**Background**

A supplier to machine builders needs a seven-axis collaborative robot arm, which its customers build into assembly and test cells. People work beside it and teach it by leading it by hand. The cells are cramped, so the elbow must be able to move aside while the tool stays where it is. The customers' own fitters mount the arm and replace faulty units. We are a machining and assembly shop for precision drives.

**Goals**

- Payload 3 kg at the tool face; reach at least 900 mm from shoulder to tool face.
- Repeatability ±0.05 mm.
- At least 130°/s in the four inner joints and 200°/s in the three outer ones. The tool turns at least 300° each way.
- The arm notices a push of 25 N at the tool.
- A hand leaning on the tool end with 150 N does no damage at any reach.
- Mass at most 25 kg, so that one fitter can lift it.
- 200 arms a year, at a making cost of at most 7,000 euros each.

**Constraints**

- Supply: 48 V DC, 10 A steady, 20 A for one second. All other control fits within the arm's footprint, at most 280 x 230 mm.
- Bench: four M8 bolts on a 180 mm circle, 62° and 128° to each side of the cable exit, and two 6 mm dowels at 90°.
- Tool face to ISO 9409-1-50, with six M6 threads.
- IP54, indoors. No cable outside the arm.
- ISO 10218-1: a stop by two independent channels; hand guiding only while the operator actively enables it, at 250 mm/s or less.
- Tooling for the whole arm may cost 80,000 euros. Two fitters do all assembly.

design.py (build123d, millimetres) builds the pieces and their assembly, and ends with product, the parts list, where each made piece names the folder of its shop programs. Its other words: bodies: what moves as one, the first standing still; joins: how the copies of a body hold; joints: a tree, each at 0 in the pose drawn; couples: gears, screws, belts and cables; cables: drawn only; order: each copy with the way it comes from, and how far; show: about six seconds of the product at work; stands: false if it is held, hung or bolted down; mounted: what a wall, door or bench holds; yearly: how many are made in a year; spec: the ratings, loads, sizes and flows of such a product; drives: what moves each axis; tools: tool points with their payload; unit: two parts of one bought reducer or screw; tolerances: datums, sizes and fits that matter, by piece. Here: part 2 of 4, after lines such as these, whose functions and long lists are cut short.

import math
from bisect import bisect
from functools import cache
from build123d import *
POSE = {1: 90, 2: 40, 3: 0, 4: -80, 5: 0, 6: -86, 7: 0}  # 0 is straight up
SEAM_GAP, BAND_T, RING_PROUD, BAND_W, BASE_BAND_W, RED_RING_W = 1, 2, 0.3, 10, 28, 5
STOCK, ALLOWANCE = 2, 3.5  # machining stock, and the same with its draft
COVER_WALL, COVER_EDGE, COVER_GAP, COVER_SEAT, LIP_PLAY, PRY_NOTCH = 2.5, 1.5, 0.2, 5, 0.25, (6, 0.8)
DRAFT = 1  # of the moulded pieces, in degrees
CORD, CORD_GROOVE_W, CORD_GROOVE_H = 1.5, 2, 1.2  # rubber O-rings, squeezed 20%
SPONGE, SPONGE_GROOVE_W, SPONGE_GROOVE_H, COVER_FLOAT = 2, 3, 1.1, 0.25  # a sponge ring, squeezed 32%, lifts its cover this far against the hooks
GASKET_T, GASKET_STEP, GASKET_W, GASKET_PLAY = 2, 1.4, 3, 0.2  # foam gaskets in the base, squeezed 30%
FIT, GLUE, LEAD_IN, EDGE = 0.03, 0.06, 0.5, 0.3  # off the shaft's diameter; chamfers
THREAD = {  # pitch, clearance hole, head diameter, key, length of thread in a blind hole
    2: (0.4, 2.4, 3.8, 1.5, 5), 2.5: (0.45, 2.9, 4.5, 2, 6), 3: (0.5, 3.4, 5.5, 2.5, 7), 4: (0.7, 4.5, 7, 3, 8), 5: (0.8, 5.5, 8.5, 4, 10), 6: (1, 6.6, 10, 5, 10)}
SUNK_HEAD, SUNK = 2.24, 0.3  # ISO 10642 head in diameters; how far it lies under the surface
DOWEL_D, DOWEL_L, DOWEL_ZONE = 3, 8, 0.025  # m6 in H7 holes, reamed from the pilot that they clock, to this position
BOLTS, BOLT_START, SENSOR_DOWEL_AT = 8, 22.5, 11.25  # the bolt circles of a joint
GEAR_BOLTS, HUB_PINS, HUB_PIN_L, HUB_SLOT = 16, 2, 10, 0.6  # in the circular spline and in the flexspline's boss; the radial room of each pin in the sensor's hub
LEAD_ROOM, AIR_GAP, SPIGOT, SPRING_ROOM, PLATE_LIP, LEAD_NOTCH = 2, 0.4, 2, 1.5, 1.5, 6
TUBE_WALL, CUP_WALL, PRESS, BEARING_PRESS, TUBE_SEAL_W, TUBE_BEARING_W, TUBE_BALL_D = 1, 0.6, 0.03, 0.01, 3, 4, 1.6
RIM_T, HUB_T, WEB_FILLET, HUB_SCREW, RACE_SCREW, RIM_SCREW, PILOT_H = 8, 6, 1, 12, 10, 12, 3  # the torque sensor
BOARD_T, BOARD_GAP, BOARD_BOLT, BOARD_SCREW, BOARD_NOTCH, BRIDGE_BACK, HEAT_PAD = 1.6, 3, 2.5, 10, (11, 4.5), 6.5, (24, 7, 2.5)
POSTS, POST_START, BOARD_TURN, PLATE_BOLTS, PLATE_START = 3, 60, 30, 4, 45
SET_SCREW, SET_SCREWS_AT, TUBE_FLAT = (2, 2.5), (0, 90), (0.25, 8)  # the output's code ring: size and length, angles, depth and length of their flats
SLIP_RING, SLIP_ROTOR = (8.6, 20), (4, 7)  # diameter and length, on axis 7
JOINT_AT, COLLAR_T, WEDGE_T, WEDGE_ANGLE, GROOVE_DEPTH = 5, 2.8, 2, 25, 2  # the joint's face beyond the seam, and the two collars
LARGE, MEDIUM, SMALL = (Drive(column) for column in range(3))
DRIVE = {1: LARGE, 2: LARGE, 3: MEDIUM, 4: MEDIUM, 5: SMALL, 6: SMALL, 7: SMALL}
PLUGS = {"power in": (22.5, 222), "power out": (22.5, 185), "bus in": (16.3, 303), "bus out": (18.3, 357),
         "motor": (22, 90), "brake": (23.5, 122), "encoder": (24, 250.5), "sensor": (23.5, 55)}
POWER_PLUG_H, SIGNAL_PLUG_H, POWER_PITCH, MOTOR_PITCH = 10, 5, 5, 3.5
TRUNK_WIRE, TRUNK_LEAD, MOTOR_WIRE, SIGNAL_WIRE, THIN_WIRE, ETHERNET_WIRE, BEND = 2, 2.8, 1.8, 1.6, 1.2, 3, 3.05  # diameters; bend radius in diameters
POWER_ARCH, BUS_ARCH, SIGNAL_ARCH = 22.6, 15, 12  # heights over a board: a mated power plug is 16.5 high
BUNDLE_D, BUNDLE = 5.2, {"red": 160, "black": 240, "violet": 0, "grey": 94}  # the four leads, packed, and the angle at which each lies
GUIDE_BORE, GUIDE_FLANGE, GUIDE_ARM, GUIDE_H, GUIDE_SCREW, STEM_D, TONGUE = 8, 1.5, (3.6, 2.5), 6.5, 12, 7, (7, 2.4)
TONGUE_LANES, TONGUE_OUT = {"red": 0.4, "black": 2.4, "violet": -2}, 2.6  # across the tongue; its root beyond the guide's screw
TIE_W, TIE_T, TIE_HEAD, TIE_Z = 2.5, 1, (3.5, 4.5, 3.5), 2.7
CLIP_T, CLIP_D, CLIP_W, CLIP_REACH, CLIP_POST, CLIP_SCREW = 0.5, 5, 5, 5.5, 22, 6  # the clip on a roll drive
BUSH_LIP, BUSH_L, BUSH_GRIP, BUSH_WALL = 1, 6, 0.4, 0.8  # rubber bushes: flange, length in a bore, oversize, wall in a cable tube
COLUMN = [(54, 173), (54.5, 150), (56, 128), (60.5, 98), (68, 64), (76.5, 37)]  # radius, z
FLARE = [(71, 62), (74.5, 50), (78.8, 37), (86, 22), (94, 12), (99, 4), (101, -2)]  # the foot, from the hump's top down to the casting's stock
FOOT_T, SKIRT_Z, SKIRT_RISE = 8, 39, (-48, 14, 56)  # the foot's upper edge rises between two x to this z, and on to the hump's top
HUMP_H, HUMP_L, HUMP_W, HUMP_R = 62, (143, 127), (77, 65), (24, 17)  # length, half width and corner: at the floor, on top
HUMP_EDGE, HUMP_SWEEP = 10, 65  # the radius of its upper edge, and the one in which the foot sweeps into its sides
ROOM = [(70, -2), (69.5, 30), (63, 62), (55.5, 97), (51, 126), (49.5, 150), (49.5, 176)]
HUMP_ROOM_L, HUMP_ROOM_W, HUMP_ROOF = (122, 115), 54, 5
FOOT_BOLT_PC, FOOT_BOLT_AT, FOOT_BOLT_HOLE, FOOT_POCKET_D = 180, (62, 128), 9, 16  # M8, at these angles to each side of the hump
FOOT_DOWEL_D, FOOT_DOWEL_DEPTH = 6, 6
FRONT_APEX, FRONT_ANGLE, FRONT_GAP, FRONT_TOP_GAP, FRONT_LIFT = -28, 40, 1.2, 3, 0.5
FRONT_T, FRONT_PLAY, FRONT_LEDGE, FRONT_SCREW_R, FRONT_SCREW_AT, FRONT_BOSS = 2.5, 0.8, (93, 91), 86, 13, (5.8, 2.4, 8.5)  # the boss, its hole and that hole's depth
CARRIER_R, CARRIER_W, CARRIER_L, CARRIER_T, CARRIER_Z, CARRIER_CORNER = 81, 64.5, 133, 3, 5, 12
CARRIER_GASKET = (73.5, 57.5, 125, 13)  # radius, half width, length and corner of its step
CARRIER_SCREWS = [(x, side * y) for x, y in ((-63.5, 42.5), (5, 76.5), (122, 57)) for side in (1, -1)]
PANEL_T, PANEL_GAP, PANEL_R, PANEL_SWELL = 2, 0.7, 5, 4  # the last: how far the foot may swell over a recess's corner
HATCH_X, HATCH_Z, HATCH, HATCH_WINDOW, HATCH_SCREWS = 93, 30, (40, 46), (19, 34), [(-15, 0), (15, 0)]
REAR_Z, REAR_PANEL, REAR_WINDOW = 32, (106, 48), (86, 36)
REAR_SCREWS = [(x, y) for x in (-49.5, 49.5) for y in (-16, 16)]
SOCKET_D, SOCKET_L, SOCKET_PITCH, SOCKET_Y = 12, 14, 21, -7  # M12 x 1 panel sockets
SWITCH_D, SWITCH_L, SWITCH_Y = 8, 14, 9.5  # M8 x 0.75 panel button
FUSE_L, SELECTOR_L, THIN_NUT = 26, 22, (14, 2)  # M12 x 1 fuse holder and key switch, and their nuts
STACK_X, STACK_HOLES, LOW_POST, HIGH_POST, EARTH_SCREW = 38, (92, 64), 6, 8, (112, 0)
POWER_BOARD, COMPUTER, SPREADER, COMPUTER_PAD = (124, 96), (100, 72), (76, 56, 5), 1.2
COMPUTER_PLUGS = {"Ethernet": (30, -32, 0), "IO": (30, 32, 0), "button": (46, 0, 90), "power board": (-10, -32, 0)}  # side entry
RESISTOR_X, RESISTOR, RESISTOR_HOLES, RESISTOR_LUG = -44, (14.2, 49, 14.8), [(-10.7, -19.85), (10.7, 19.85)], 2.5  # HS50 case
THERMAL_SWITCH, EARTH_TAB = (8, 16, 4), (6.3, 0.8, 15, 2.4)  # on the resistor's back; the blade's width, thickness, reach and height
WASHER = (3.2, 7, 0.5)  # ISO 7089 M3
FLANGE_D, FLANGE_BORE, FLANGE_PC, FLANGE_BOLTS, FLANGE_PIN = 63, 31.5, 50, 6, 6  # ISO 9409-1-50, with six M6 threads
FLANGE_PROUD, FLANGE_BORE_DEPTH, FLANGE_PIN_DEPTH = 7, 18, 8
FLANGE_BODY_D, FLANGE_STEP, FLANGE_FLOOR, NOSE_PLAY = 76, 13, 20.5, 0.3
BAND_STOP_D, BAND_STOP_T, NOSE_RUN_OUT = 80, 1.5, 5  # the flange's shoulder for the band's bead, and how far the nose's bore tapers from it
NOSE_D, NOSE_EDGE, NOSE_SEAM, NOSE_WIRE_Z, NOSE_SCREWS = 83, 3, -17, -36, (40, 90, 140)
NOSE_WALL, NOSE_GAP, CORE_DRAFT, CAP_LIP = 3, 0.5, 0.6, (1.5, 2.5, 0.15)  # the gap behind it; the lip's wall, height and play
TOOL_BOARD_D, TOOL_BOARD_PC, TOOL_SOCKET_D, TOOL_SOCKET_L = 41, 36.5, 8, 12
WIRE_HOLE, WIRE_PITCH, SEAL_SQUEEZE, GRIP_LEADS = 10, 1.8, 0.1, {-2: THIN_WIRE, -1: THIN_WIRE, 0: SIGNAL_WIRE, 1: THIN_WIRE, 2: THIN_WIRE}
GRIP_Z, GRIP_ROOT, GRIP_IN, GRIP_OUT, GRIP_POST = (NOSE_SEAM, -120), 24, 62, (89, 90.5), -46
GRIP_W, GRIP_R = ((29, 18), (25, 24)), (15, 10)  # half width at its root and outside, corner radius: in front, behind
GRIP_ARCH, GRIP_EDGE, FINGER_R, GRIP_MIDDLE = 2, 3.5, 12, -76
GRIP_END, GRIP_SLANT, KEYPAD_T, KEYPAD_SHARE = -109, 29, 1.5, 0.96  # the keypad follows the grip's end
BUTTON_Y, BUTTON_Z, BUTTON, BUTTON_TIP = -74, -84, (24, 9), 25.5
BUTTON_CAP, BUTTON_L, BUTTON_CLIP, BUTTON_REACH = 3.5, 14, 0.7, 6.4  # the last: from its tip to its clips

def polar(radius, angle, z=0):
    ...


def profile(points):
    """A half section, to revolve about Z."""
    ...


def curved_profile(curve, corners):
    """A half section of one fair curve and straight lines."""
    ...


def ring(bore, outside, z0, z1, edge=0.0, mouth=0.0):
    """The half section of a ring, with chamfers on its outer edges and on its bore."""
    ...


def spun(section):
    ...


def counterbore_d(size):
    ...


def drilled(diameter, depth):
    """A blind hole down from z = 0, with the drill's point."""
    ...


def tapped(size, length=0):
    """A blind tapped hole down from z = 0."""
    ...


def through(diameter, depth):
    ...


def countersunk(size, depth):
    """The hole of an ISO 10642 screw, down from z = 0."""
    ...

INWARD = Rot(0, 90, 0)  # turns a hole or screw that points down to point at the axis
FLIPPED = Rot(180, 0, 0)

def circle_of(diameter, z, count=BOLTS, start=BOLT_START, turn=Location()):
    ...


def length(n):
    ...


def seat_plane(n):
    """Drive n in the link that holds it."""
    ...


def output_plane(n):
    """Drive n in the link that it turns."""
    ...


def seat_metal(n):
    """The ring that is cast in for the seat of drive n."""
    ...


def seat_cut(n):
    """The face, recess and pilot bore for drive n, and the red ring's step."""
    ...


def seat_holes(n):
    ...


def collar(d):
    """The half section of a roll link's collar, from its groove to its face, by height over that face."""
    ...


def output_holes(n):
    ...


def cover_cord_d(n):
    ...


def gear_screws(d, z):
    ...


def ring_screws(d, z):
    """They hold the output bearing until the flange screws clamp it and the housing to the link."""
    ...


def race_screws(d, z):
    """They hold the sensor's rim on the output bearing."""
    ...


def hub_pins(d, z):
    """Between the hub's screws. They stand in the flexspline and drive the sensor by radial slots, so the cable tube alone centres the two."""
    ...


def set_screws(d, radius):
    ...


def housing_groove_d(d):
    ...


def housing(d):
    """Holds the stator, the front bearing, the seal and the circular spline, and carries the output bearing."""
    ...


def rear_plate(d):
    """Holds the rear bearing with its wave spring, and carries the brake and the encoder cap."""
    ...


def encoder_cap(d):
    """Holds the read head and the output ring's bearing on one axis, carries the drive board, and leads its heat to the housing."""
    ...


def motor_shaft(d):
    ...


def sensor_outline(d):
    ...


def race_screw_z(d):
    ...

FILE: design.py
@cache
def torque_sensor(d):
    """Its rim lies on the output bearing and carries the link, so weight and tilt pass it by. Only the gear's torque goes through the thin gauged web."""
    with BuildPart() as groove:
        revolve(ring(d.hub_d, d.rim_bore, d.cup_z + d.web_t, d.output_z), Axis.Z)
        fillet(groove.edges().group_by(Axis.Z)[0].filter_by(GeomType.CIRCLE), WEB_FILLET)
    with BuildPart() as part:
        revolve(profile(sensor_outline(d)), Axis.Z)
        add(groove.part, mode=Mode.SUBTRACT)
        with Locations(circle_of(d.hub_pc, d.cup_z + HUB_T)):
            add(through(THREAD[d.hub_bolt][1], HUB_T + 0.5), mode=Mode.SUBTRACT)
        with BuildSketch(Plane.XY.offset(d.cup_z)):
            with Locations(hub_pins(d, 0)):
                SlotCenterToCenter(HUB_SLOT, d.pin_d + FIT)
        extrude(amount=HUB_T, mode=Mode.SUBTRACT)
        with Locations(race_screws(d, d.output_z)):
            add(through(THREAD[d.plate_bolt][1], RIM_T + 0.5), mode=Mode.SUBTRACT)
            add(through(counterbore_d(d.plate_bolt), d.output_z - race_screw_z(d)), mode=Mode.SUBTRACT)
        with Locations(circle_of(d.rim_pc, d.output_z)):  # for a pitch link
            add(through(d.bolt, RIM_T + 0.5), mode=Mode.SUBTRACT)
        with Locations(polar(d.rim_pc / 2, SENSOR_DOWEL_AT, d.output_z)):
            add(through(DOWEL_D, RIM_T + 0.5), mode=Mode.SUBTRACT)
    return part.part


def tube_outline(d):
    bore, outside = d.tube_d / 2 - TUBE_WALL, d.tube_d / 2
    return [(bore, 0, 0.3), (outside, 0, 0.3), (outside, d.tube_l, 0.3), (bore, d.tube_l, 0.3)]


@cache
def cable_tube(d):
    """Ground steel, pressed into the sensor's hub. It centres the flexspline, carries the inner seal's lip, guards the cables and brings the output's angle back to the encoder."""
    with BuildPart() as part:
        revolve(profile(tube_outline(d)), Axis.Z)
        with Locations([Rot(0, 0, angle) * Pos(d.tube_d / 2 - TUBE_FLAT[0], 0, 0) for angle in SET_SCREWS_AT]):  # flats for the code ring's set screws
            Box(1, d.tube_d, TUBE_FLAT[1], align=(Align.MIN, Align.CENTER, Align.MIN), mode=Mode.SUBTRACT)
    return part.part


def plug_at(d, name):
    radius, angle = PLUGS[name]
    at = polar(radius * d.board_d / SMALL.board_d, angle)
    return at.X, at.Y, angle - 90


def bridge_at(d):
    """The middle of the six transistors under a drive board."""
    x, y, _ = plug_at(d, "motor")
    return x, y - BRIDGE_BACK


@cache
def drive_board(d):
    with BuildPart() as part:
        with BuildSketch():
            Circle(d.board_d / 2)
            Circle(d.board_hole / 2, mode=Mode.SUBTRACT)
            with PolarLocations(d.post_pc / 2, POSTS, POST_START - BOARD_TURN):
                Circle(2.7 / 2, mode=Mode.SUBTRACT)
            with PolarLocations(d.board_d / 2, 1, 180 - BOARD_TURN):
                RectangleRounded(2 * BOARD_NOTCH[1], BOARD_NOTCH[0], 1.5, mode=Mode.SUBTRACT)
        extrude(amount=BOARD_T)
    return part.part


def tongue_plane(d):
    """The root of the lead guide's tongue, in line with the trunk lead's plug. X is up from its face, and Z runs out along the leads."""
    plug = drive_pin(d, "bus in").rotate(Axis.Z, POST_START)
    return Plane((d.post_pc / 2 + TONGUE_OUT, plug.Y + TONGUE_LANES["violet"], BUS_ARCH + TRUNK_LEAD / 2 - TRUNK_WIRE), x_dir=(0, 0, 1), z_dir=(1, 0, 0))


@cache
def lead_guide(d, tongue):
    """Sits in the board's hole, and a board screw holds its arm. The leads are tied to its stem where they enter the cable tube,
    and on a pitch drive to its tongue, which stays inside the board's edge and so passes the link's bore. A nib keeps each tie on."""
    bore, spigot, flange, (arm_w, arm_t) = GUIDE_BORE / 2, d.board_hole / 2 - LIP_PLAY, d.board_hole / 2 + BUSH_LIP, GUIDE_ARM
    root, (wide, thick), nib_z = tongue_plane(d), TONGUE, TIE_Z + TIE_W + 0.2
    nib = 1.6, 3, GUIDE_H - nib_z
    with BuildPart() as part:
        revolve(profile([(bore, -BOARD_T, LEAD_IN), (spigot, -BOARD_T, EDGE), (spigot, 0), (flange, 0), (flange, GUIDE_FLANGE, EDGE), (bore, GUIDE_FLANGE, LEAD_IN)]), Axis.Z)
        with BuildSketch():
            with Locations((bore, 0)):
                Rectangle((root.origin.X + thick if tongue else d.post_pc / 2) - bore, arm_w, align=(Align.MIN, Align.CENTER))
            with Locations((d.post_pc / 2, 0)):
                Circle(THREAD[BOARD_BOLT][2] / 2 + 0.5)
                Circle(THREAD[BOARD_BOLT][1] / 2, mode=Mode.SUBTRACT)
        extrude(amount=arm_t)
        for diameter, x, z0, z1 in ((GUIDE_BORE + 1.5, 0, -BOARD_T, GUIDE_FLANGE), (STEM_D, (STEM_D - BUNDLE_D) / 2, GUIDE_FLANGE, GUIDE_H)):  # the stem's foot, and the stem
            with BuildSketch(Plane.XY.offset(z0)):
                with Locations((x, 0)):
                    Circle(diameter / 2)
                Circle(BUNDLE_D / 2, mode=Mode.SUBTRACT)
                split(bisect_by=Plane.YZ.offset(1))
            extrude(amount=z1 - z0)
        with Locations((STEM_D - BUNDLE_D / 2, 0, nib_z)):
            Box(*nib, align=(Align.CENTER, Align.CENTER, Align.MIN))
        if tongue:
            _, aside, top = root.origin
            with BuildSketch(root):  # the web that carries it
                Polygon((arm_t - top, aside - arm_w / 2), (-thick, -wide / 2), (-thick / 2, -wide / 2), (-thick / 2, aside + arm_w / 2), (arm_t - top, aside + arm_w / 2), align=None)
            extrude(amount=thick, dir=root.z_dir)
            with BuildSketch(root):
                RectangleRounded(thick, wide, 1, align=(Align.MAX, Align.CENTER))
                with Locations((TRUNK_WIRE - TRUNK_LEAD, TONGUE_LANES["violet"] + TRUNK_LEAD / 2)):  # a step for the thick lead
                    Rectangle(thick, wide, align=(Align.MIN, Align.MAX), mode=Mode.SUBTRACT)
            extrude(amount=GUIDE_H)
            with Locations(root.location * Pos(-thick, 0, nib_z)):
                Box(*nib, align=(Align.CENTER, Align.CENTER, Align.MIN))
    return part.part


def make_large_housing(): return housing(LARGE)
def make_medium_housing(): return housing(MEDIUM)
def make_small_housing(): return housing(SMALL)
def make_large_rear_plate(): return rear_plate(LARGE)
def make_medium_rear_plate(): return rear_plate(MEDIUM)
def make_small_rear_plate(): return rear_plate(SMALL)
def make_large_encoder_cap(): return encoder_cap(LARGE)
def make_medium_encoder_cap(): return encoder_cap(MEDIUM)
def make_small_encoder_cap(): return encoder_cap(SMALL)
def make_large_motor_shaft(): return motor_shaft(LARGE)
def make_medium_motor_shaft(): return motor_shaft(MEDIUM)
def make_small_motor_shaft(): return motor_shaft(SMALL)
def make_large_torque_sensor(): return torque_sensor(LARGE)
def make_medium_torque_sensor(): return torque_sensor(MEDIUM)
def make_small_torque_sensor(): return torque_sensor(SMALL)
def make_large_cable_tube(): return cable_tube(LARGE)
def make_medium_cable_tube(): return cable_tube(MEDIUM)
def make_small_cable_tube(): return cable_tube(SMALL)
def make_large_drive_board(): return drive_board(LARGE)
def make_small_drive_board(): return drive_board(SMALL)
def make_large_roll_guide(): return lead_guide(LARGE, False)
def make_large_pitch_guide(): return lead_guide(LARGE, True)
def make_small_roll_guide(): return lead_guide(SMALL, False)
def make_small_pitch_guide(): return lead_guide(SMALL, True)


# ================================================================ bought pieces of a drive
@cache
def stator(d):
    """Twelve wound teeth in a ring of laminations."""
    outside, bore, back = (d.stator_d - GLUE) / 2, d.stator_bore / 2, d.stack_z - d.stack
    with BuildPart() as part:
        revolve(ring(2 * bore, 2 * outside, back, d.stack_z, 0.3), Axis.Z)
        with BuildSketch(Plane.XY.offset(back - d.end_turn)):
            with PolarLocations((outside + bore) / 2 - 0.6, 12):
                RectangleRounded(outside - bore - 3.2, bore / 2, 1.5)
        extrude(amount=d.stack + 2 * d.end_turn)
    return part.part


@cache
def rotor(d):
    """Ten magnets on a steel yoke."""
    outside = d.stator_bore - 2 * AIR_GAP
    with BuildPart() as part:
        revolve(ring(d.shoulder, outside, d.stack_z - d.stack - 1, d.stack_z + 1, mouth=0.7), Axis.Z)
        with Locations(circle_of(outside, d.stack_z - d.stack / 2, 10)):
            Box(4, 1.2, d.stack + 3, mode=Mode.SUBTRACT)
    return part.part


@cache
def plain_ring(bore, outside, height, edge=0.0, mouth=0.0):
    with BuildPart() as part:
        revolve(ring(bore, outside, 0, height, edge, mouth), Axis.Z)
    return part.part


def bearing_inner(d): return plain_ring(d.journal, d.race_d, d.bearing_w, mouth=0.3)
def bearing_outer(d): return plain_ring(d.race_d + 0.5, d.bearing_d, d.bearing_w, 0.3)
def wave_spring(d): return plain_ring(d.seal_d - 1, d.bearing_d - 0.6, SPRING_ROOM)


def ball_row(d, play=0):
    return ring(d.code_hub + 2, d.code_hub + 4.2 + 2 * play, (TUBE_BEARING_W - TUBE_BALL_D) / 2 - play, (TUBE_BEARING_W + TUBE_BALL_D) / 2 + play)


@cache
def tube_bearing_inner(d):
    with BuildPart() as part:
        revolve(ring(d.code_hub, d.code_hub + 2.2, 0, TUBE_BEARING_W, mouth=0.2), Axis.Z)
        revolve(ball_row(d), Axis.Z)
    return part.part


@cache
def tube_bearing_outer(d):
    with BuildPart() as part:
        revolve(ring(d.code_hub + 2.7, d.tube_bearing_d, 0, TUBE_BEARING_W, 0.2), Axis.Z)
        revolve(ball_row(d, FIT), Axis.Z, mode=Mode.SUBTRACT)
    return part.part


@cache
def lip_seal(shaft, bore, w):
    lip, case = shaft / 2, bore / 2
    with BuildPart() as part:
        revolve(profile([(case, 0, 0.3), (case, w), (case - 0.9, w), (case - 0.9, 1), (lip + 1.2, 1), (lip + 1, w - 0.6), (lip, w - 0.6), (lip, w - 1.4), (lip + 0.5, 0)]), Axis.Z)
    return part.part


def shaft_seal(d): return lip_seal(d.journal, d.seal_d, d.seal_w)
def tube_seal(d): return lip_seal(d.tube_d, d.tube_seal_d, TUBE_SEAL_W)


@cache
def o_ring(bore, cord):
    with BuildPart() as part:
        Torus((bore + cord) / 2, cord / 2)
    return part.part


def housing_o_ring(d): return o_ring(housing_groove_d(d), CORD)
def cover_o_ring(n): return o_ring(cover_cord_d(n), SPONGE)
def hub_pin(d): return plain_ring(0, d.pin_d, HUB_PIN_L, d.pin_d / 10)


@cache
def board_bush(d):
    """A grommet: it holds the slip ring of axis 7."""
    waist, flange = (d.board_hole + BUSH_GRIP) / 2, d.board_hole / 2 + BUSH_LIP
    bore = waist - 2
    with BuildPart() as part:
        revolve(profile([(bore, -BUSH_LIP, 0.4), (flange, -BUSH_LIP, 0.4), (flange, 0), (waist, 0), (waist, BOARD_T), (flange, BOARD_T),
                         (flange, BOARD_T + BUSH_LIP, 0.4), (bore, BOARD_T + BUSH_LIP, 0.4)]), Axis.Z)
    return part.part


@cache
def tube_bush(d):
    """An open bush in the cable tube's mouth: it keeps the leads off the edge, and lets them turn and slide."""
    seat = d.tube_d / 2 - TUBE_WALL
    bore, shank, flange = seat - BUSH_WALL, seat + BUSH_GRIP / 2, seat + BUSH_LIP
    with BuildPart() as part:
        revolve(profile([(bore, -BUSH_L), (shank, -BUSH_L, LEAD_IN), (shank, 0), (flange, 0), (flange, BUSH_LIP, 0.4), (bore, BUSH_LIP, LEAD_IN)]), Axis.Z)
    return part.part


def cable_tie(long, wide, corner):
    """As drawn tight and cut off, with its head toward X."""
    with BuildPart() as part:
        with BuildSketch():
            inside = Circle(corner, mode=Mode.PRIVATE) if 2 * corner == long else RectangleRounded(long, wide, corner, mode=Mode.PRIVATE)
            offset(inside, TIE_T)
            add(inside, mode=Mode.SUBTRACT)
        extrude(amount=TIE_W)
        with Locations((long / 2 + TIE_T - 0.1, 0)):
            Box(*TIE_HEAD, align=(Align.MIN, Align.CENTER, Align.MIN))
    return part.part


def make_stem_tie(): return cable_tie(STEM_D, STEM_D, STEM_D / 2)
def make_tongue_tie(): return cable_tie(TONGUE[1] + TRUNK_WIRE, TONGUE[0], 1)


@cache
def p_clip(bore, reach, wide, size):
    """Its screw draws the two ends together, and so closes the loop on the leads."""
    with BuildPart() as part:
        with BuildSketch(Plane.XZ):
            with Locations((-wide / 2, 0)):
                Rectangle(reach + wide / 2, 2 * CLIP_T, align=Align.MIN)
            with Locations((reach, bore / 2 + CLIP_T)):
                Circle(bore / 2 + CLIP_T)
                Circle(bore / 2, mode=Mode.SUBTRACT)
        extrude(amount=wide / 2, both=True)
        Cylinder(size / 2 + 0.15, 6 * CLIP_T, mode=Mode.SUBTRACT)
    return part.part


def sensor_turn_r(d):
    return d.hub_d / 2 + 2


def make_trunk_clip(): return p_clip(CLIP_D, CLIP_REACH, CLIP_W, BOARD_BOLT)
def sensor_clip(d): return p_clip(SIGNAL_WIRE, sensor_turn_r(d) - d.hub_pc / 2, THREAD[d.hub_bolt][2], d.hub_bolt)
def make_slip_ring_bush(): return plain_ring(SLIP_ROTOR[0] - BUSH_GRIP / 2, SMALL.tube_d - 2 * TUBE_WALL + BUSH_GRIP, BUSH_L, LEAD_IN, LEAD_IN)
def make_slip_ring_rotor(): return plain_ring(0, *SLIP_ROTOR, 0.3)


def make_slip_ring_stator():
    r, long = SLIP_RING[0] / 2, SLIP_RING[1]
    with BuildPart() as part:
        revolve(profile([(0, -1), (r + 1.5, -1), (r + 1.5, 0), (r, 0), (r, long, LEAD_IN), (0, long)]), Axis.Z)
    return part.part


def pad(long, wide, thick):
    with BuildPart() as part:
        Box(long, wide, thick, align=(Align.CENTER, Align.CENTER, Align.MIN))
    return part.part


def make_thermal_pad(): return pad(*HEAT_PAD)  # the bridge's transistors press 0.5 into it


@cache
def circular_spline(d):
    with BuildPart() as part:
        revolve(ring(d.cup_d + 0.4, d.gear_d - FIT, d.front, d.spline_z, 0.3), Axis.Z)
        with Locations(gear_screws(d, d.spline_z)):
            add(through(THREAD[d.gear_bolt][1], d.spline_w + 1), mode=Mode.SUBTRACT)
    return part.part


@cache
def flexspline(d):
    cup, boss, bore, bottom = d.cup_d / 2, d.hub_d / 2 - 0.5, (d.tube_d + FIT) / 2, d.cup_z - 1
    with BuildPart() as part:
        revolve(profile([(cup, d.front + 1), (cup, bottom, 0.8), (boss, bottom), (boss, d.cup_z), (bore, d.cup_z, 0.3), (bore, d.cup_z - d.boss_h), (boss, d.cup_z - d.boss_h),
                         (boss, bottom - CUP_WALL), (cup - CUP_WALL, bottom - CUP_WALL, 0.5), (cup - CUP_WALL, d.front + 1)]), Axis.Z)
        with Locations(circle_of(d.hub_pc, d.cup_z)):
            add(through(d.hub_bolt, d.boss_h + 0.5), mode=Mode.SUBTRACT)
        with Locations(hub_pins(d, d.cup_z)):
            add(through(d.pin_d, HUB_PIN_L - HUB_T + 0.5), mode=Mode.SUBTRACT)
    return part.part


def tube_seal_z(d):
    return d.spline_z + 1.5


@cache
def wave_generator(d):
    """The cam with its thin ball bearing. Its hub holds the inner seal, and a puller grips behind the hub's rim."""
    outside, bore, z = d.cup_d / 2 - CUP_WALL - 0.1, d.generator_bore / 2, d.front + 1.5
    seat, floor, top = d.tube_seal_d / 2, tube_seal_z(d), tube_seal_z(d) + TUBE_SEAL_W
    with BuildPart() as part:
        revolve(profile([(bore, z, 0.3), (outside, z, 0.3), (outside, d.spline_z, 0.3), (outside - 1.2, d.spline_z), (outside - 1.2, d.spline_z - 1), (outside - 4.5, d.spline_z - 1),
                         (outside - 4.5, d.spline_z), (seat + 2.5, d.spline_z), (seat + 2.5, top - 2), (seat + 4, top - 2), (seat + 4, top), (seat, top, 0.3), (seat, floor),
                         (d.shaft_bore / 2, floor), (d.shaft_bore / 2, floor - 1), (bore, floor - 1)]), Axis.Z)
    return part.part


def raceway(d, play):
    r, z = d.roller_d / 2 + play, d.ring_z + d.ring_h / 2
    return [(r, z - 2), (r + 2, z), (r, z + 2)]


@cache
def output_outer_ring(d):
    outside, bore, spigot = d.flange_d / 2, d.roller_d / 2 + 0.05, (d.gear_d - FIT) / 2
    with BuildPart() as part:
        revolve(profile([(bore, d.ring_z - SPIGOT), *raceway(d, 0.05), (bore, d.flange_z), (outside, d.flange_z, 0.3), (outside, d.ring_z, 0.3),
                         (spigot, d.ring_z), (spigot, d.ring_z - SPIGOT, 0.3)]), Axis.Z)
        with Locations(circle_of(d.flange_pc, d.flange_z)):
            add(through(THREAD[d.bolt][1], d.ring_h + 0.5), mode=Mode.SUBTRACT)
        with Locations(ring_screws(d, d.flange_z)):
            add(through(THREAD[d.plate_bolt][1], d.ring_h + 0.5), mode=Mode.SUBTRACT)
    return part.part


@cache
def output_inner_ring(d):
    race, pilot, bore = d.roller_d / 2, (d.roller_d - FIT) / 2, d.ring_bore / 2
    with BuildPart() as part:
        revolve(profile([(race, d.ring_z), *raceway(d, 0), (race, d.flange_z), (pilot, d.flange_z), (pilot, d.cup_z, 0.3), (bore, d.cup_z, 0.3), (bore, d.ring_z, 0.3)]), Axis.Z)
        with Locations(race_screws(d, d.cup_z)):
            add(tapped(d.plate_bolt), mode=Mode.SUBTRACT)
    return part.part


@cache
def brake_body(d):
    """End plate, armature and magnet, with the room for the disc between them."""
    outside, bore, room, z = d.brake_d / 2, d.journal / 2 + 0.6, d.brake_pc / 2 - 2.4, d.brake_z
    pilot = (d.seal_d - FIT) / 2
    with BuildPart() as part:
        revolve(profile([(bore, z + 1), (pilot, z + 1, 0.3), (pilot, z), (outside, z), (outside, d.encoder_z, 0.4), (bore, d.encoder_z),
                         (bore, z - 4.7), (room, z - 4.7), (room, z - 1.5), (bore, z - 1.5)]), Axis.Z)
        revolve(ring(d.brake_d - 1, d.brake_d + 1, z - 6.6, z - 6.2), Axis.Z, mode=Mode.SUBTRACT)
        with Locations(circle_of(d.brake_pc, z, POSTS, 0)):
            add(through(THREAD[d.plate_bolt][1], d.brake_w + 1), mode=Mode.SUBTRACT)
    return part.part


@cache
def brake_disc(d):
    with BuildPart() as part:
        with BuildSketch(Plane.XY.offset(d.brake_z - 1.6)):
            Circle(d.brake_pc / 2 - 3)
            with BuildSketch(mode=Mode.SUBTRACT):
                Circle(d.journal / 2 - 0.05)
                Rectangle(d.journal, d.flats + 0.06, mode=Mode.INTERSECT)
        extrude(amount=-3)
    return part.part


@cache
def motor_encoder_ring(d):
    bore, track, z = d.encoder_bore / 2, d.code_d / 2 + 0.5, d.encoder_z - 0.5
    with BuildPart() as part:
        revolve(profile([(bore, z, 0.3), (track + 3, z), (track + 3, z - 6), (track, z - 6), (track, z - 3), (bore, z - 3)]), Axis.Z)
    return part.part


def code_collar_r(d):
    return d.code_hub / 2 + 1.25


@cache
def output_encoder_ring(d):
    """Goes onto the cable tube from the rear, and two set screws lock it on the tube's flats. Its hub slides into the cap's bearing."""
    bore, seat, collar, z, shoulder = (d.tube_d + FIT) / 2, (d.code_hub - BEARING_PRESS) / 2, code_collar_r(d), d.shaft_z - 0.5, d.cap_z + TUBE_BEARING_W
    with BuildPart() as part:
        revolve(profile([(bore, z, 0.3), (d.code_d / 2, z), (d.code_d / 2, z - 2.5), (collar, z - 2.5), (collar, shoulder, 0.4), (seat, shoulder),
                         (seat, d.cap_z, 0.2), (bore, d.cap_z)]), Axis.Z)
        with Locations(set_screws(d, collar)):
            add(through(SET_SCREW[0], collar - bore + 0.5), mode=Mode.SUBTRACT)
    return part.part


def read_head(d): return plain_ring(d.code_hub + 3.5, d.head_d, BOARD_T)


@cache
def gauge_bridge(d):
    """The strain gauges' amplifier, bonded to the rim over the web."""
    with BuildPart() as part:
        revolve(ring(d.hub_d + 2, d.rim_bore - GLUE, d.cup_z + 2.5, d.cup_z + HUB_T).rotate(Axis.Z, -20), Axis.Z, 40)
    return part.part


# ================================================================ base
def hump_at(sizes, z):
    """A size of the hump that is given at the floor and on top."""
    return sizes[0] + (sizes[1] - sizes[0]) * z / HUMP_H


def hump_sections(lengths, widths, z0, z1, radius):
    sections = []
    for z in (z0, z1):
        long, half = hump_at(lengths, z), hump_at(widths, z)
        outline = Face(Wire.make_polygon([(0, -half, z), (long, -half, z), (long, half, z), (0, half, z)]))
        sections.append(outline.fillet_2d(radius, outline.vertices().sort_by(Axis.X)[-2:]))
    return sections


def foot_section(radius, z):
    """The round foot, which sweeps into the hump's sides."""
    long, half, corner = (hump_at(sizes, z) for sizes in (HUMP_L, HUMP_W, HUMP_R))
    centre = Vector(math.sqrt((radius + HUMP_SWEEP) ** 2 - (half + HUMP_SWEEP) ** 2), half + HUMP_SWEEP)
    x, y, _ = centre.normalized() * radius
    with BuildSketch(Plane.XY.offset(z)) as section:
        with BuildLine():
            ThreePointArc((x, y), (-radius, 0), (x, -y))
            Line((long, corner - half), (long, half - corner))
            for side in (1, -1):
                RadiusArc((x, side * y), (centre.X, side * half), -side * HUMP_SWEEP)
                Line((centre.X, side * half), (long - corner, side * half))
                RadiusArc((long - corner, side * half), (long, side * (half - corner)), side * corner)
        make_face()
    return section.sketch


def foot_profile(under=0.0):
    """The half section of the round foot, so far under its skin."""
    skin = Edge.make_spline([(r, 0, z) for r, z in FLARE])
    curve = [skin @ (k / 12) + (skin % (k / 12)).cross(Vector(0, -under, 0)) for k in range(13)]
    return curved_profile([(point.X, point.Z) for point in curve], [(0, curve[-1].Z), (0, curve[0].Z)])


def column_profile(gap=0.0):
    return curved_profile([(r + gap, z) for r, z in COLUMN], [(COLUMN[-1][0] + 1 + gap, 1), (0, 1), (0, COLUMN[0][1])])


def front_wedge(gap=0.0):
    """The sector of the front panel, with draft on its sides."""
    shift = gap / math.sin(math.radians(FRONT_ANGLE))
    return Solid.make_loft([Wire.make_polygon([Vector(FRONT_APEX - shift + lean, 0, z) + p for p in (Vector(), polar(130, 180 - FRONT_ANGLE), polar(130, 180 + FRONT_ANGLE))])
                            for z, lean in ((-5, -1.5), (70, 2.5))], ruled=True)


def front_ledge():
    return profile([(0, -STOCK), (FRONT_LEDGE[0], -STOCK), (FRONT_LEDGE[1], FOOT_T), (0, FOOT_T)])


@cache
def base_form():
    """The outside of the base as cast: a flared column, and round it the foot that flows into the hump."""
    x0, x1, top = SKIRT_RISE
    with BuildPart() as foot:
        loft([foot_section(radius, z) for radius, z in FLARE])
        fillet(foot.faces().sort_by(Axis.Z)[-1].edges(), HUMP_EDGE)
        with BuildSketch(Plane.XZ):
            with BuildLine():
                Spline((x0, SKIRT_Z), (x1, top), tangents=((1, 0), (1, 0.8)))
                Polyline((x1, top), (x1 + 20, top + 16), (-120, top + 16), (-120, SKIRT_Z), (x0, SKIRT_Z))
            make_face()
        extrude(amount=120, both=True, mode=Mode.SUBTRACT)
        add(front_wedge(), mode=Mode.SUBTRACT)
    with BuildPart() as form:
        revolve(column_profile(), Axis.Z)
        add(spun(front_ledge()) & front_wedge(-2))
        add(foot.part)
        revolve(ring(0, 2 * COLUMN[-1][0], -STOCK, 2), Axis.Z)
    return form.part


@cache
def base_room():
    with BuildPart() as room:
        revolve(curved_profile(ROOM, [(0, ROOM[-1][1]), (0, ROOM[0][1])]), Axis.Z)
        loft(hump_sections(HUMP_ROOM_L, (HUMP_ROOM_W, HUMP_ROOM_W - 1.5), -STOCK, HUMP_H - HUMP_ROOF, 10))
        add(seat_plane(1) * seat_metal(1), mode=Mode.SUBTRACT)
    return room.part


def keyhole(radius, half, long, corner, gap):
    """An outline that follows the column and the hump."""
    with BuildSketch() as outline:
        Circle(radius - gap)
        RectangleRounded(long - gap, 2 * (half - gap), corner - gap, align=(Align.MIN, Align.CENTER))
    return outline.sketch


def carrier_outline(gap=0.0):
    return keyhole(CARRIER_R, CARRIER_W, CARRIER_L, CARRIER_CORNER, gap)


def window_outline(window, more):
    with BuildSketch() as outline:
        RectangleRounded(*(size + 2 * more for size in window), PANEL_R + PANEL_GAP + more)
    return outline.sketch


def hatch_plane():
    lean = math.atan2(HUMP_W[0] - HUMP_W[1], HUMP_H)
    return Plane(origin=(HATCH_X, HUMP_W[0] - HATCH_Z * math.tan(lean), HATCH_Z), x_dir=(-1, 0, 0), z_dir=(0, math.cos(lean), math.sin(lean)))


def rear_plane():
    lean = math.atan2(HUMP_L[0] - HUMP_L[1], HUMP_H)
    return Plane(origin=(HUMP_L[0] - REAR_Z * math.tan(lean), 0, REAR_Z), x_dir=(0, 1, 0), z_dir=(math.cos(lean), 0, math.sin(lean)))


FOOT_BOLTS = sorted((polar(FOOT_BOLT_PC / 2, side * angle) for angle in FOOT_BOLT_AT for side in (1, -1)), key=lambda at: math.atan2(at.Y, at.X))
FOOT_DOWELS = [polar(FOOT_BOLT_PC / 2, side * 90) for side in (1, -1)]
FRONT_SCREWS = [polar(FRONT_SCREW_R, 180 + side * FRONT_SCREW_AT) for side in (1, -1)]
OPENINGS = [(hatch_plane(), HATCH, HATCH_WINDOW, HATCH_SCREWS), (rear_plane(), REAR_PANEL, REAR_WINDOW, REAR_SCREWS)]
WINDOW_DEPTH, FRONT_SCREW_Z, FRONT_SPOT_D, FRONT_HOLE = 24, 5, 6.5, 3.4

@cache
def make_base():
    with BuildPart() as base:
        add(base_form())
        add(base_room(), mode=Mode.SUBTRACT)
        split(bisect_by=Plane.XY)
        with Locations(seat_plane(1)):
            add(seat_cut(1), mode=Mode.SUBTRACT)
            add(seat_holes(1), mode=Mode.SUBTRACT)
        extrude(carrier_outline(), CARRIER_Z, mode=Mode.SUBTRACT)
        extrude(keyhole(*CARRIER_GASKET, 0), CARRIER_Z + GASKET_STEP, mode=Mode.SUBTRACT)
        with Locations([Pos(x, y, CARRIER_Z) * FLIPPED for x, y in CARRIER_SCREWS]):
            add(tapped(3), mode=Mode.SUBTRACT)
        with Locations([p + Vector(0, 0, HUMP_H) for p in FOOT_BOLTS]):
            add(through(FOOT_BOLT_HOLE, HUMP_H + 1), mode=Mode.SUBTRACT)
            add(through(FOOT_POCKET_D, HUMP_H - FOOT_T), mode=Mode.SUBTRACT)
        with Locations([Pos(p) * FLIPPED for p in FOOT_DOWELS]):
            add(drilled(FOOT_DOWEL_D, FOOT_DOWEL_DEPTH + 1), mode=Mode.SUBTRACT)
        with Locations([Pos(p) * FLIPPED for p in FRONT_SCREWS]):
            add(through(FRONT_HOLE, FOOT_T + 1), mode=Mode.SUBTRACT)
            add(through(FRONT_SPOT_D, FRONT_SCREW_Z), mode=Mode.SUBTRACT)
        for plane, size, window, screws in OPENINGS:
            with BuildSketch(plane.offset(PANEL_SWELL)):
                RectangleRounded(size[0] + 2 * PANEL_GAP, size[1] + 2 * PANEL_GAP, PANEL_R + PANEL_GAP)
            extrude(amount=-PANEL_SWELL - PANEL_T, mode=Mode.SUBTRACT)
            extrude(plane * window_outline(window, GASKET_W), -PANEL_T - GASKET_STEP, mode=Mode.SUBTRACT)
            extrude(plane * window_outline(window, 0), -WINDOW_DEPTH, mode=Mode.SUBTRACT)
            with Locations([plane * Pos(x, y, -PANEL_T) for x, y in screws]):
                add(tapped(3), mode=Mode.SUBTRACT)
    return base.part


@cache
def make_front_panel():
    """A shell in the foot's own curve, screwed down on the ledge from below."""
    (boss, hole, deep), seats = FRONT_BOSS, [p + Vector(0, 0, FOOT_T) for p in FRONT_SCREWS]
    with BuildPart() as room:
        revolve(foot_profile(FRONT_T), Axis.Z)
        revolve(column_profile(FRONT_PLAY), Axis.Z)
        with Locations(seats):
            Cone(boss / 2, boss / 2 + 25 * math.tan(math.radians(DRAFT)), 25, align=(Align.CENTER, Align.CENTER, Align.MIN), mode=Mode.SUBTRACT)
            Cone(hole / 2, hole / 2 - deep * math.tan(math.radians(DRAFT)), deep, align=(Align.CENTER, Align.CENTER, Align.MIN))
    with BuildPart() as panel:
        revolve(foot_profile(), Axis.Z)
        add(front_wedge(FRONT_GAP), mode=Mode.INTERSECT)
        revolve(ring(0, 300, FRONT_LIFT, SKIRT_Z - FRONT_TOP_GAP), Axis.Z, mode=Mode.INTERSECT)
        add(room.part, mode=Mode.SUBTRACT)
    return panel.part


@cache
def make_hatch():
    with BuildPart() as plate:
        with BuildSketch():
            RectangleRounded(*HATCH, PANEL_R)
            with Locations(HATCH_SCREWS):
                Circle(THREAD[3][1] / 2, mode=Mode.SUBTRACT)
        extrude(amount=PANEL_T)
    return plate.part


SOCKETS = {name: ((k - 1.5) * SOCKET_PITCH, SOCKET_Y) for k, name in enumerate(("Power socket", "Ethernet socket", "IO socket", "Stop socket"))}
CONTROLS = {"Fuse holder": (-SOCKET_PITCH, SWITCH_Y), "Mode selector": (SOCKET_PITCH, SWITCH_Y)}
SWITCHES = {"Power button": (0, SWITCH_Y)}


@cache
def make_connector_panel():
    with BuildPart() as plate:
        with BuildSketch():
            RectangleRounded(*REAR_PANEL, PANEL_R)
            with Locations(REAR_SCREWS):
                Circle(THREAD[3][1] / 2, mode=Mode.SUBTRACT)
            with Locations(*SOCKETS.values(), *CONTROLS.values()):
                Circle(SOCKET_D / 2 + 0.2, mode=Mode.SUBTRACT)
            with Locations(list(SWITCHES.values())):
                Circle(SWITCH_D / 2 + 0.2, mode=Mode.SUBTRACT)
        extrude(amount=PANEL_T)
    return plate.part


STACK_POSTS = [(x * STACK_HOLES[0] / 2, y * STACK_HOLES[1] / 2) for x in (1, -1) for y in (1, -1)]
CARRIER_THREADS = [(STACK_X + x, y) for x, y in STACK_POSTS] + [(RESISTOR_X + x, y) for x, y in RESISTOR_HOLES] + [EARTH_SCREW]


@cache
def make_carrier_plate():
    """Closes the base from below, and takes up the controller's heat."""
    with BuildPart() as plate:
        with BuildSketch():
            add(carrier_outline(0.4))
            with Locations(CARRIER_SCREWS):
                Circle(THREAD[3][1] / 2, mode=Mode.SUBTRACT)
            with Locations(CARRIER_THREADS):
                Circle(3 / 2, mode=Mode.SUBTRACT)
        extrude(amount=CARRIER_T)
    return plate.part


def gasket(outside, inside):
    """Lies in a step inside its plate's screws, which draw the plate down on metal."""
    with BuildPart() as foam:
        extrude(outside, GASKET_T)
        extrude(inside, GASKET_T, mode=Mode.SUBTRACT)
    return foam.part


def make_carrier_gasket(): return gasket(keyhole(*CARRIER_GASKET, GASKET_PLAY), keyhole(*CARRIER_GASKET, GASKET_PLAY + GASKET_W))
def make_hatch_gasket(): return gasket(window_outline(HATCH_WINDOW, GASKET_W - GASKET_PLAY), window_outline(HATCH_WINDOW, -GASKET_PLAY))
def make_panel_gasket(): return gasket(window_outline(REAR_WINDOW, GASKET_W - GASKET_PLAY), window_outline(REAR_WINDOW, -GASKET_PLAY))


@cache
def make_power_board():
    with BuildPart() as board:
        with BuildSketch():
            RectangleRounded(*POWER_BOARD, 3)
            with Locations(STACK_POSTS):
                Circle(3.2 / 2, mode=Mode.SUBTRACT)
        extrude(amount=BOARD_T)
    return board.part


@cache
def make_computer():
    with BuildPart() as unit:
        with BuildSketch():
            RectangleRounded(*COMPUTER, 3)
            with Locations(STACK_POSTS):
                Circle(3.2 / 2, mode=Mode.SUBTRACT)
        extrude(amount=BOARD_T)
        Box(*SPREADER, align=(Align.CENTER, Align.CENTER, Align.MAX))  # the processor's heat spreader
        with Locations([Pos(x, y, BOARD_T) * Rot(0, 0, turn) for x, y, turn in COMPUTER_PLUGS.values()]):
            Box(10, 8, SIGNAL_PLUG_H, align=(Align.CENTER, Align.CENTER, Align.MIN))
    return unit.part


def make_computer_pad(): return pad(*SPREADER[:2], COMPUTER_PAD)  # squeezed to 1


@cache
def make_braking_resistor():
    with BuildPart() as unit:
        Box(*RESISTOR, align=(Align.CENTER, Align.CENTER, Align.MIN))
        with BuildSketch():
            with Locations(RESISTOR_HOLES):
                Rectangle(7.6, 9)
                Circle(3.2 / 2, mode=Mode.SUBTRACT)
        extrude(amount=RESISTOR_LUG)
        with Locations((0, 0, RESISTOR[2] / 2)):
            Cylinder(1.5, RESISTOR[1] + 10, rotation=(90, 0, 0))
        with Locations((0, 0, RESISTOR[2])):
            Box(*THERMAL_SWITCH, align=(Align.CENTER, Align.CENTER, Align.MIN))
    return unit.part


def make_earth_tab():
    """A 6.3 mm blade to DIN 46244, cranked up from its eye."""
    wide, thick, reach, high = EARTH_TAB
    with BuildPart() as tab:
        with BuildSketch(Plane.YZ):
            Polygon((-wide / 2, 0), (5, 0), (5, high), (reach, high), (reach, high + thick), (5 - thick, high + thick), (5 - thick, thick), (-wide / 2, thick), align=None)
        extrude(amount=wide / 2, both=True)
        Cylinder(WASHER[0] / 2, 4 * thick, mode=Mode.SUBTRACT)
    return tab.part


# ================================================================ tool flange and nose
def flange_outline():
    d, back, rim, body = DRIVE[7], -length(7), (FLANGE_D - FIT) / 2, FLANGE_BODY_D / 2
    band_end = back + BAND_W - JOINT_AT
    band_stop = [(body, band_end + BAND_STOP_T), (BAND_STOP_D / 2, band_end + BAND_STOP_T, EDGE), (BAND_STOP_D / 2, band_end)]
    return [(0, -FLANGE_BORE_DEPTH), (FLANGE_BORE / 2, -FLANGE_BORE_DEPTH), (FLANGE_BORE / 2, 0, LEAD_IN), (rim, 0, LEAD_IN), (rim, -FLANGE_STEP),
            (body, -FLANGE_STEP, LEAD_IN), *band_stop, *((r, back + z) for r, z in collar(d)),
            (d.pilot_d / 2, back, LEAD_IN), (d.pilot_d / 2, -FLANGE_FLOOR), (0, -FLANGE_FLOOR)]


def nose_screws(diameter):
    return [Rot(0, 0, angle) * Pos(diameter / 2, 0, NOSE_WIRE_Z) * INWARD for angle in NOSE_SCREWS]


@cache
def make_tool_flange():
    with BuildPart() as flange:
        revolve(profile(flange_outline()), Axis.Z)
        with Locations(circle_of(FLANGE_PC, 0, FLANGE_BOLTS, 0)):
            add(tapped(6), mode=Mode.SUBTRACT)
        with Locations((0, -FLANGE_PC / 2, 0)):
            add(drilled(FLANGE_PIN, FLANGE_PIN_DEPTH + 1), mode=Mode.SUBTRACT)
        with Locations(output_plane(7)):
            add(output_holes(7), mode=Mode.SUBTRACT)
        with Locations(circle_of(TOOL_BOARD_PC, -FLANGE_FLOOR, 2, 90, FLIPPED)):
            add(tapped(BOARD_BOLT), mode=Mode.SUBTRACT)
        with Locations(nose_screws(FLANGE_BODY_D)):
            add(tapped(3), mode=Mode.SUBTRACT)
        for angle, diameter in ((0, TOOL_SOCKET_D), (-90, WIRE_HOLE)):
            add(Rot(0, 0, angle) * Pos(FLANGE_BODY_D / 2, 0, NOSE_WIRE_Z) * INWARD * through(diameter, FLANGE_BODY_D / 4), mode=Mode.SUBTRACT)
    return flange.part


WIRE_SEAT = Rot(0, 0, -90) * Pos(DRIVE[7].pilot_d / 2 + 1 + BUSH_L, 0, NOSE_WIRE_Z) * INWARD


def make_wire_seal():
    """Closes the flange round the leads of the grip, whose room is not sealed."""
    with BuildPart() as plug:
        revolve(ring(0, WIRE_HOLE * (1 + SEAL_SQUEEZE), -BUSH_L, 0, LEAD_IN), Axis.Z)
        for k, size in GRIP_LEADS.items():
            add(Pos(0, k * WIRE_PITCH) * through(size, BUSH_L + 1), mode=Mode.SUBTRACT)
    return plug.part


def keypad_plane():
    slant = math.radians(GRIP_SLANT)
    return Plane(origin=(0, GRIP_MIDDLE, GRIP_END), x_dir=(1, 0, 0), z_dir=(0, -math.sin(slant), -math.cos(slant)))


def button_planes():
    return [Plane(origin=(side * BUTTON_TIP, BUTTON_Y, BUTTON_Z), x_dir=(0, 0, 1), z_dir=(side, 0, 0)) for side in (1, -1)]


SOCKET_SEAT = Pos((NOSE_D - NOSE_WALL) / 2, 0, NOSE_WIRE_Z) * INWARD
NOSE_BACK = BAND_W - JOINT_AT - length(7) + NOSE_GAP


def grip_section(end, under=0.0):
    """The grip's arch in front (0) or behind (1), so far under its skin."""
    (root, tip), out = (half - under for half in GRIP_W[end]), under - GRIP_OUT[end]
    with BuildSketch(Plane.XY.offset(GRIP_Z[end])) as arch:
        with BuildLine():
            Polyline((tip, out + GRIP_ARCH), (root, -GRIP_ROOT), (-root, -GRIP_ROOT), (-tip, out + GRIP_ARCH))
            ThreePointArc((-tip, out + GRIP_ARCH), (0, out), (tip, out + GRIP_ARCH))
        make_face()
        fillet(arch.vertices().sort_by(Axis.Y)[:2], GRIP_R[end] - under)
    return arch.sketch


def finger_room(more=0.0):
    with BuildPart() as room:
        with BuildSketch(Plane.YZ):
            with Locations((-GRIP_IN - more, GRIP_POST + more)):
                RectangleRounded(100, 120, FINGER_R + more, align=(Align.MIN, Align.MAX))
        extrude(amount=40, both=True, taper=-DRAFT * (not more))
    return room.part


@cache
def grip_form():
    with BuildPart() as grip:
        loft([grip_section(0), grip_section(1)])
        add(finger_room(), mode=Mode.SUBTRACT)
        fillet(grip.edges(Select.NEW).filter_by(lambda edge: min(abs(corner.X) for corner in edge.vertices()) > 10), GRIP_EDGE)
        split(bisect_by=keypad_plane(), keep=Keep.BOTTOM)
    return grip.part


@cache
def nose_form():
    """The outside of sleeve and grip, with the seats of the buttons and the socket."""
    with BuildPart() as form:
        revolve(ring(0, NOSE_D, NOSE_BACK, NOSE_SEAM), Axis.Z)
        add(grip_form())
        for less, depth in ((0, BUTTON_CAP), (2, BUTTON_L)):
            with BuildSketch(*button_planes()):
                SlotOverall(*(size - less + 2 * LIP_PLAY for size in BUTTON))
            extrude(amount=-depth, mode=Mode.SUBTRACT)
        with Locations(SOCKET_SEAT):
            add(through(TOOL_SOCKET_D + 0.6, 8), mode=Mode.SUBTRACT)
            Cylinder(6.5, 5, align=(Align.CENTER, Align.CENTER, Align.MIN), mode=Mode.SUBTRACT)
    return form.part


@cache
def nose_rooms():
    """The sleeve's bore and the inside of the grip's bar, which open to the back, and the inside of its post, which opens to the front."""
    bore, slope, inner = FLANGE_BODY_D / 2 + NOSE_PLAY, math.tan(math.radians(CORE_DRAFT)), -GRIP_IN - NOSE_WALL
    mouth, mouth_z = BAND_STOP_D / 2 + NOSE_PLAY, NOSE_BACK + BAND_STOP_T
    with BuildPart() as sleeve:
        revolve(profile([(0, NOSE_SEAM), (bore, NOSE_SEAM), (bore + (NOSE_SEAM - mouth_z - NOSE_RUN_OUT) * slope, mouth_z + NOSE_RUN_OUT),
                         (mouth, mouth_z), (mouth + BAND_STOP_T * slope, NOSE_BACK), (0, NOSE_BACK)]), Axis.Z)
    with BuildPart() as bar:
        loft([grip_section(0, NOSE_WALL), grip_section(1, NOSE_WALL)])
        split(bisect_by=Plane(origin=(0, inner, GRIP_Z[1]), z_dir=(0, -1, -slope)))
        fillet(bar.faces().sort_by(Axis.Y)[-1].edges().sort_by(SortBy.LENGTH)[-2:], NOSE_WALL / 2)
    with BuildPart() as post:
        (root, tip), reach = GRIP_W[0], GRIP_OUT[0] - GRIP_ARCH
        with BuildSketch(Plane.XY.offset(NOSE_SEAM)):
            Polygon((root - NOSE_WALL, -GRIP_ROOT), (NOSE_WALL - root, -GRIP_ROOT), (NOSE_WALL - tip, -reach), (tip - NOSE_WALL, -reach), align=None)
        extrude(amount=NOSE_SEAM - GRIP_POST + FINGER_R - 4, dir=(0, 0, -1), taper=CORE_DRAFT)
        split(bisect_by=Plane(origin=(0, inner - NOSE_WALL, GRIP_Z[1]), z_dir=(0, 1, slope)))
        add(finger_room(NOSE_WALL), mode=Mode.SUBTRACT)
        fillet(post.edges(Select.NEW).filter_by(lambda edge: abs(edge.center().X) > 10), NOSE_WALL / 2)
    return sleeve.part, bar.part, post.part


@cache
def make_nose():
    """The sleeve round the tool flange, with the hollow grip that the arm is guided by."""
    with BuildPart() as nose:
        add(nose_form())
        add(list(nose_rooms()), mode=Mode.SUBTRACT)
        with Locations(nose_screws(NOSE_D)):
            add(countersunk(3, 8), mode=Mode.SUBTRACT)
    return nose.part


@cache
def make_nose_cap():
    """The front of sleeve and grip, bonded on at the seam. It stops on the flange's step."""
    (lip_t, lip_h, play), front, lean = CAP_LIP, -FLANGE_PROUD, math.tan(math.radians(DRAFT))
    outside, bore, body, floor = NOSE_D / 2, FLANGE_D / 2 + NOSE_PLAY, FLANGE_BODY_D / 2 + NOSE_PLAY + 0.1, front - NOSE_WALL
    with BuildPart() as arch:
        extrude(grip_section(0), NOSE_WALL, dir=(0, 0, 1))
        fillet(arch.faces().sort_by(Axis.Z)[-1].edges().filter_by(lambda edge: edge.center().Y < -GRIP_ROOT - 1), NOSE_WALL - 0.5)
    with BuildPart() as lip:
        extrude(grip_section(0, NOSE_WALL + play), lip_h, dir=(0, 0, -1))
        extrude(grip_section(0, NOSE_WALL + play + lip_t), lip_h, dir=(0, 0, -1), mode=Mode.SUBTRACT)
        split(bisect_by=Plane.XZ.offset(NOSE_D / 2 + NOSE_WALL))
    with BuildPart() as cap:
        revolve(profile([(0, NOSE_SEAM), (outside, NOSE_SEAM), (outside - (front - NOSE_SEAM) * lean, front), (0, front)]), Axis.Z)
        fillet(cap.edges().group_by(Axis.Z)[-1], NOSE_EDGE)
        add([arch.part, lip.part])
        revolve(profile([(0, front), (bore + (front + FLANGE_STEP) * lean, front), (bore, -FLANGE_STEP), (bore + 2, -FLANGE_STEP), (bore + 2.1, floor, 0.5),
                         (body - (floor - NOSE_SEAM) * lean, floor, 0.5), (body, NOSE_SEAM), (0, NOSE_SEAM)]), Axis.Z, mode=Mode.SUBTRACT)
    return cap.part


@cache
def make_tool_board():
    with BuildPart() as board:
        with BuildSketch():
            Circle(TOOL_BOARD_D / 2)
            with PolarLocations(TOOL_BOARD_PC / 2, 2, 90):
                Circle(2.7 / 2, mode=Mode.SUBTRACT)
        extrude(amount=BOARD_T)
    return board.part


@cache
def make_enabling_button():
    with BuildPart() as button:
        with BuildSketch():
            SlotOverall(*BUTTON)
        extrude(amount=-BUTTON_CAP)
        fillet(button.edges().group_by(Axis.Z)[-1], 1.5)
        with BuildSketch():
            SlotOverall(*(size - 2 for size in BUTTON))
        extrude(amount=-BUTTON_L)
        end, wall = BUTTON[0] / 2 - 1, -BUTTON_REACH
        for side in (1, -1):  # clips behind the grip's wall
            extrude(profile([(side * r, z) for r, z in ((end - 1, wall), (end + BUTTON_CLIP, wall), (end - 0.2, -BUTTON_L), (end - 1, -BUTTON_L))]), 1, both=True)
    return button.part


@cache
def make_keypad():
    end = keypad_plane().to_local_coords(grip_form().faces().filter_by(keypad_plane())[0])
    with BuildPart() as pad:
        extrude(scale(end, KEYPAD_SHARE, about=(0, 0, 0), mode=Mode.PRIVATE), KEYPAD_T, dir=(0, 0, 1))
        with BuildSketch(Plane.XY.offset(KEYPAD_T)):
            with GridLocations(13, 11, 3, 2):
                Circle(4)
        extrude(amount=0.8)
    return pad.part


# ================================================================ standard parts
@cache
def screw(standard, size, long):
    """ISO 4762 cap, ISO 7380 button, ISO 10642 countersunk and ISO 4026 set screws, and the pan head tapping screw."""
    r, tip = size / 2, 0.12 * size
    if standard == "ISO4762":
        head, key = [(THREAD[size][2] / 2, 0), (THREAD[size][2] / 2, size, 0.1 * size), (0, size)], THREAD[size][3]
    elif standard == "ISO4026":
        head, key = [(0, 0)], 0.45 * size
    elif standard == "ISO10642":
        head, key = [(SUNK_HEAD * r, 0), (0, 0)], THREAD[size][3] - 0.5
    else:
        high = (0.55 if standard == "ISO7380" else 0.8) * size
        head, key = [(0.95 * size, 0), (0.95 * size, 0.15 * high), (0.85 * size, 0.45 * high), (0.45 * size, high), (0, high)], 2
    with BuildPart() as part:
        revolve(profile([(0, -long), (r, -long, tip), (r, r - SUNK_HEAD * r if standard == "ISO10642" else 0), *head]), Axis.Z)
        with BuildSketch(Plane.XY.offset(head[-1][1])):
            RegularPolygon(key / 2, 6, major_radius=False)
        extrude(amount=-0.45 * size, mode=Mode.SUBTRACT)
    return part.part


def make_dowel(): return plain_ring(0, DOWEL_D, DOWEL_L, 0.3)
def make_washer(): return plain_ring(*WASHER)
def make_spacer(): return plain_ring(2.7, 5, BOARD_GAP)


@cache
def post(height, stud, size=3, deep=5):
    """A hexagonal board post with a stud below and a thread above."""
    with BuildPart() as part:
        with BuildSketch():
            RegularPolygon(THREAD[size][2] / 2, 6, major_radius=False)
        extrude(amount=height)
        revolve(ring(0, size, -stud, 0), Axis.Z)
        revolve(ring(0, size, height - deep, height), Axis.Z, mode=Mode.SUBTRACT)
    return part.part


@cache
def panel_socket(thread, flange, high, long, pins):
    with BuildPart() as part:
        revolve(profile([(0, -long), (thread / 2, -long, 0.4), (thread / 2, 0), (flange / 2, 0), (flange / 2, 2, 0.3), (thread / 2 - 0.4, 2),
                         (thread / 2 - 0.4, high), (thread / 2 - 1.4, high), (thread / 2 - 1.4, high - 1.5), (0, high - 1.5)]), Axis.Z)
        with Locations(circle_of(thread * 0.42, high - 1.5, pins)):
            add(through(thread / 12, 3), mode=Mode.SUBTRACT)
    return part.part


def make_power_socket(): return panel_socket(SOCKET_D, 17, 11, SOCKET_L, 5)
def make_signal_socket(): return panel_socket(SOCKET_D, 17, 9, SOCKET_L, 8)
def make_tool_socket(): return panel_socket(TOOL_SOCKET_D, 12, 2.6, TOOL_SOCKET_L, 8)


@cache
def make_panel_button():
    r = SWITCH_D / 2
    with BuildPart() as part:
        revolve(profile([(0, -SWITCH_L), (r, -SWITCH_L, 0.4), (r, 0), (r + 1.5, 0), (r + 1.5, 1.5, 0.5), (r - 1, 1.5), (r - 1, 1), (0, 1)]), Axis.Z)
    return part.part


def panel_control(long, high, slot):
    """A round body with a flange and a slotted head: the fuse holder with its screw cap, or the key switch with its key drawn."""
    r, flange = SOCKET_D / 2, THIN_NUT[0] / 2 + 0.5
    with BuildPart() as part:
        revolve(profile([(0, -long), (r, -long, 0.4), (r, 0), (flange, 0), (flange, 2, 0.5), (r - 1, 2), (r - 1, high, 0.4), (0, high)]), Axis.Z)
        with Locations((0, 0, high)):
            Box(*slot, mode=Mode.SUBTRACT)
    return part.part


def make_fuse_holder(): return panel_control(FUSE_L, 6, (SOCKET_D, 1.2, 3))
def make_mode_selector(): return panel_control(SELECTOR_L, 3, (1.4, 6, 12))


@cache
def thin_nut(size, flats, high):
    with BuildPart() as part:
        with BuildSketch():
            RegularPolygon(flats / 2, 6, major_radius=False, rotation=30)
            Circle(size / 2, mode=Mode.SUBTRACT)
        extrude(amount=high)
    return part.part


def make_socket_nut(): return thin_nut(SOCKET_D, 18, 6)
def make_control_nut(): return thin_nut(SOCKET_D, *THIN_NUT)
def make_button_nut(): return thin_nut(SWITCH_D, 10, 2)


# ================================================================ where every copy goes, and in which order
PLACES, BODIES, PIECES, JOINS, ORDER, CABLES = {}, {}, {}, [], [], []
BODY = {0: "base", **{n: f"link {n}" for n in POSE}}
SCREWS = {}  # piece: standard, size, length
WHITE, ALUMINIUM, HARD_ALUMINIUM, STEEL, ALLOY_STEEL = "#f3f3f6 paint", "aluminium 6061-T6", "aluminium 7075-T6", "steel", "alloy steel 42CrMo4"
PLASTIC = "PC-ABS"
BUSH, GAP_PAD = dict(grams=1, finish="black rubber", material="rubber EPDM"), dict(finish="#7d8fa8 rubber", material="silicone")
CLIP, TIE = dict(finish="zinc steel", material=STEEL), dict(grams=0.1, finish="black plastic", material="PA6")


def made(name, material, finish, **more):
    PIECES[name] = {"folder": name.lower().replace(" ", "_"), "material": material, "finish": finish, **more}
    return name


def bought(name, what, **more):
    PIECES[name] = {"bought": what, **more}
    return name


def bought_screw(size, long, standard="ISO4762"):
    kind = {"ISO4762": "Cap screw M", "ISO7380": "Button screw M", "ISO10642": "Countersunk screw M", "ISO4026": "Set screw M", "TAPPING": "Tapping screw "}[standard]
    SCREWS[f"{kind}{size}x{long}"] = (standard, size, long)
    stainless = dict(finish="stainless steel", material="stainless steel 304") if standard == "ISO7380" else {}
    return bought(f"{kind}{size}x{long}", f"{standard} {'M' * (standard != 'TAPPING')}{size}x{long}", **stainless)


def bought_post(name, height, stud, size=3, deep=5):
    return bought(name, f"hexagon board post M{size} x {height}, stud {stud}", grams=round(height * size ** 2 / 45), finish="brass", material="brass C360",
                  threads=[thread(size, (0, 0, 0), (0, 0, -stud), True), thread(size, (0, 0, height), (0, 0, height - deep))])


def thread(size, start, end, male=False, pitch=None):
    return {"male": male, "d": size, "pitch": pitch or THREAD[size][0], "from": list(start), "to": list(end)}


def threads_at(places, size, depth):
    return [thread(size, at.position, (at * Pos(0, 0, -depth)).position) for at in places]


def put(name, body, *places):
    """Places copies of a piece on a body, and gives their names."""
    first = len(PLACES.setdefault(name, []))
    PLACES[name] += places
    copies = [f"{name}-{first + k + 1}" for k in range(len(places))]
    BODIES.setdefault(body, []).extend(copies)
    return copies


def way(frame, sign=1):
    return [round(v, 6) for v in Plane(frame).z_dir * sign]


def step(copies, frame, sign, travel):
    return {"put": copies, "from": way(frame, sign), "travel": travel}


def screw_step(name, body, places, travel=40):
    """Screws that go in side by side."""
    return step(put(name, body, *places), places[0], 1, travel)
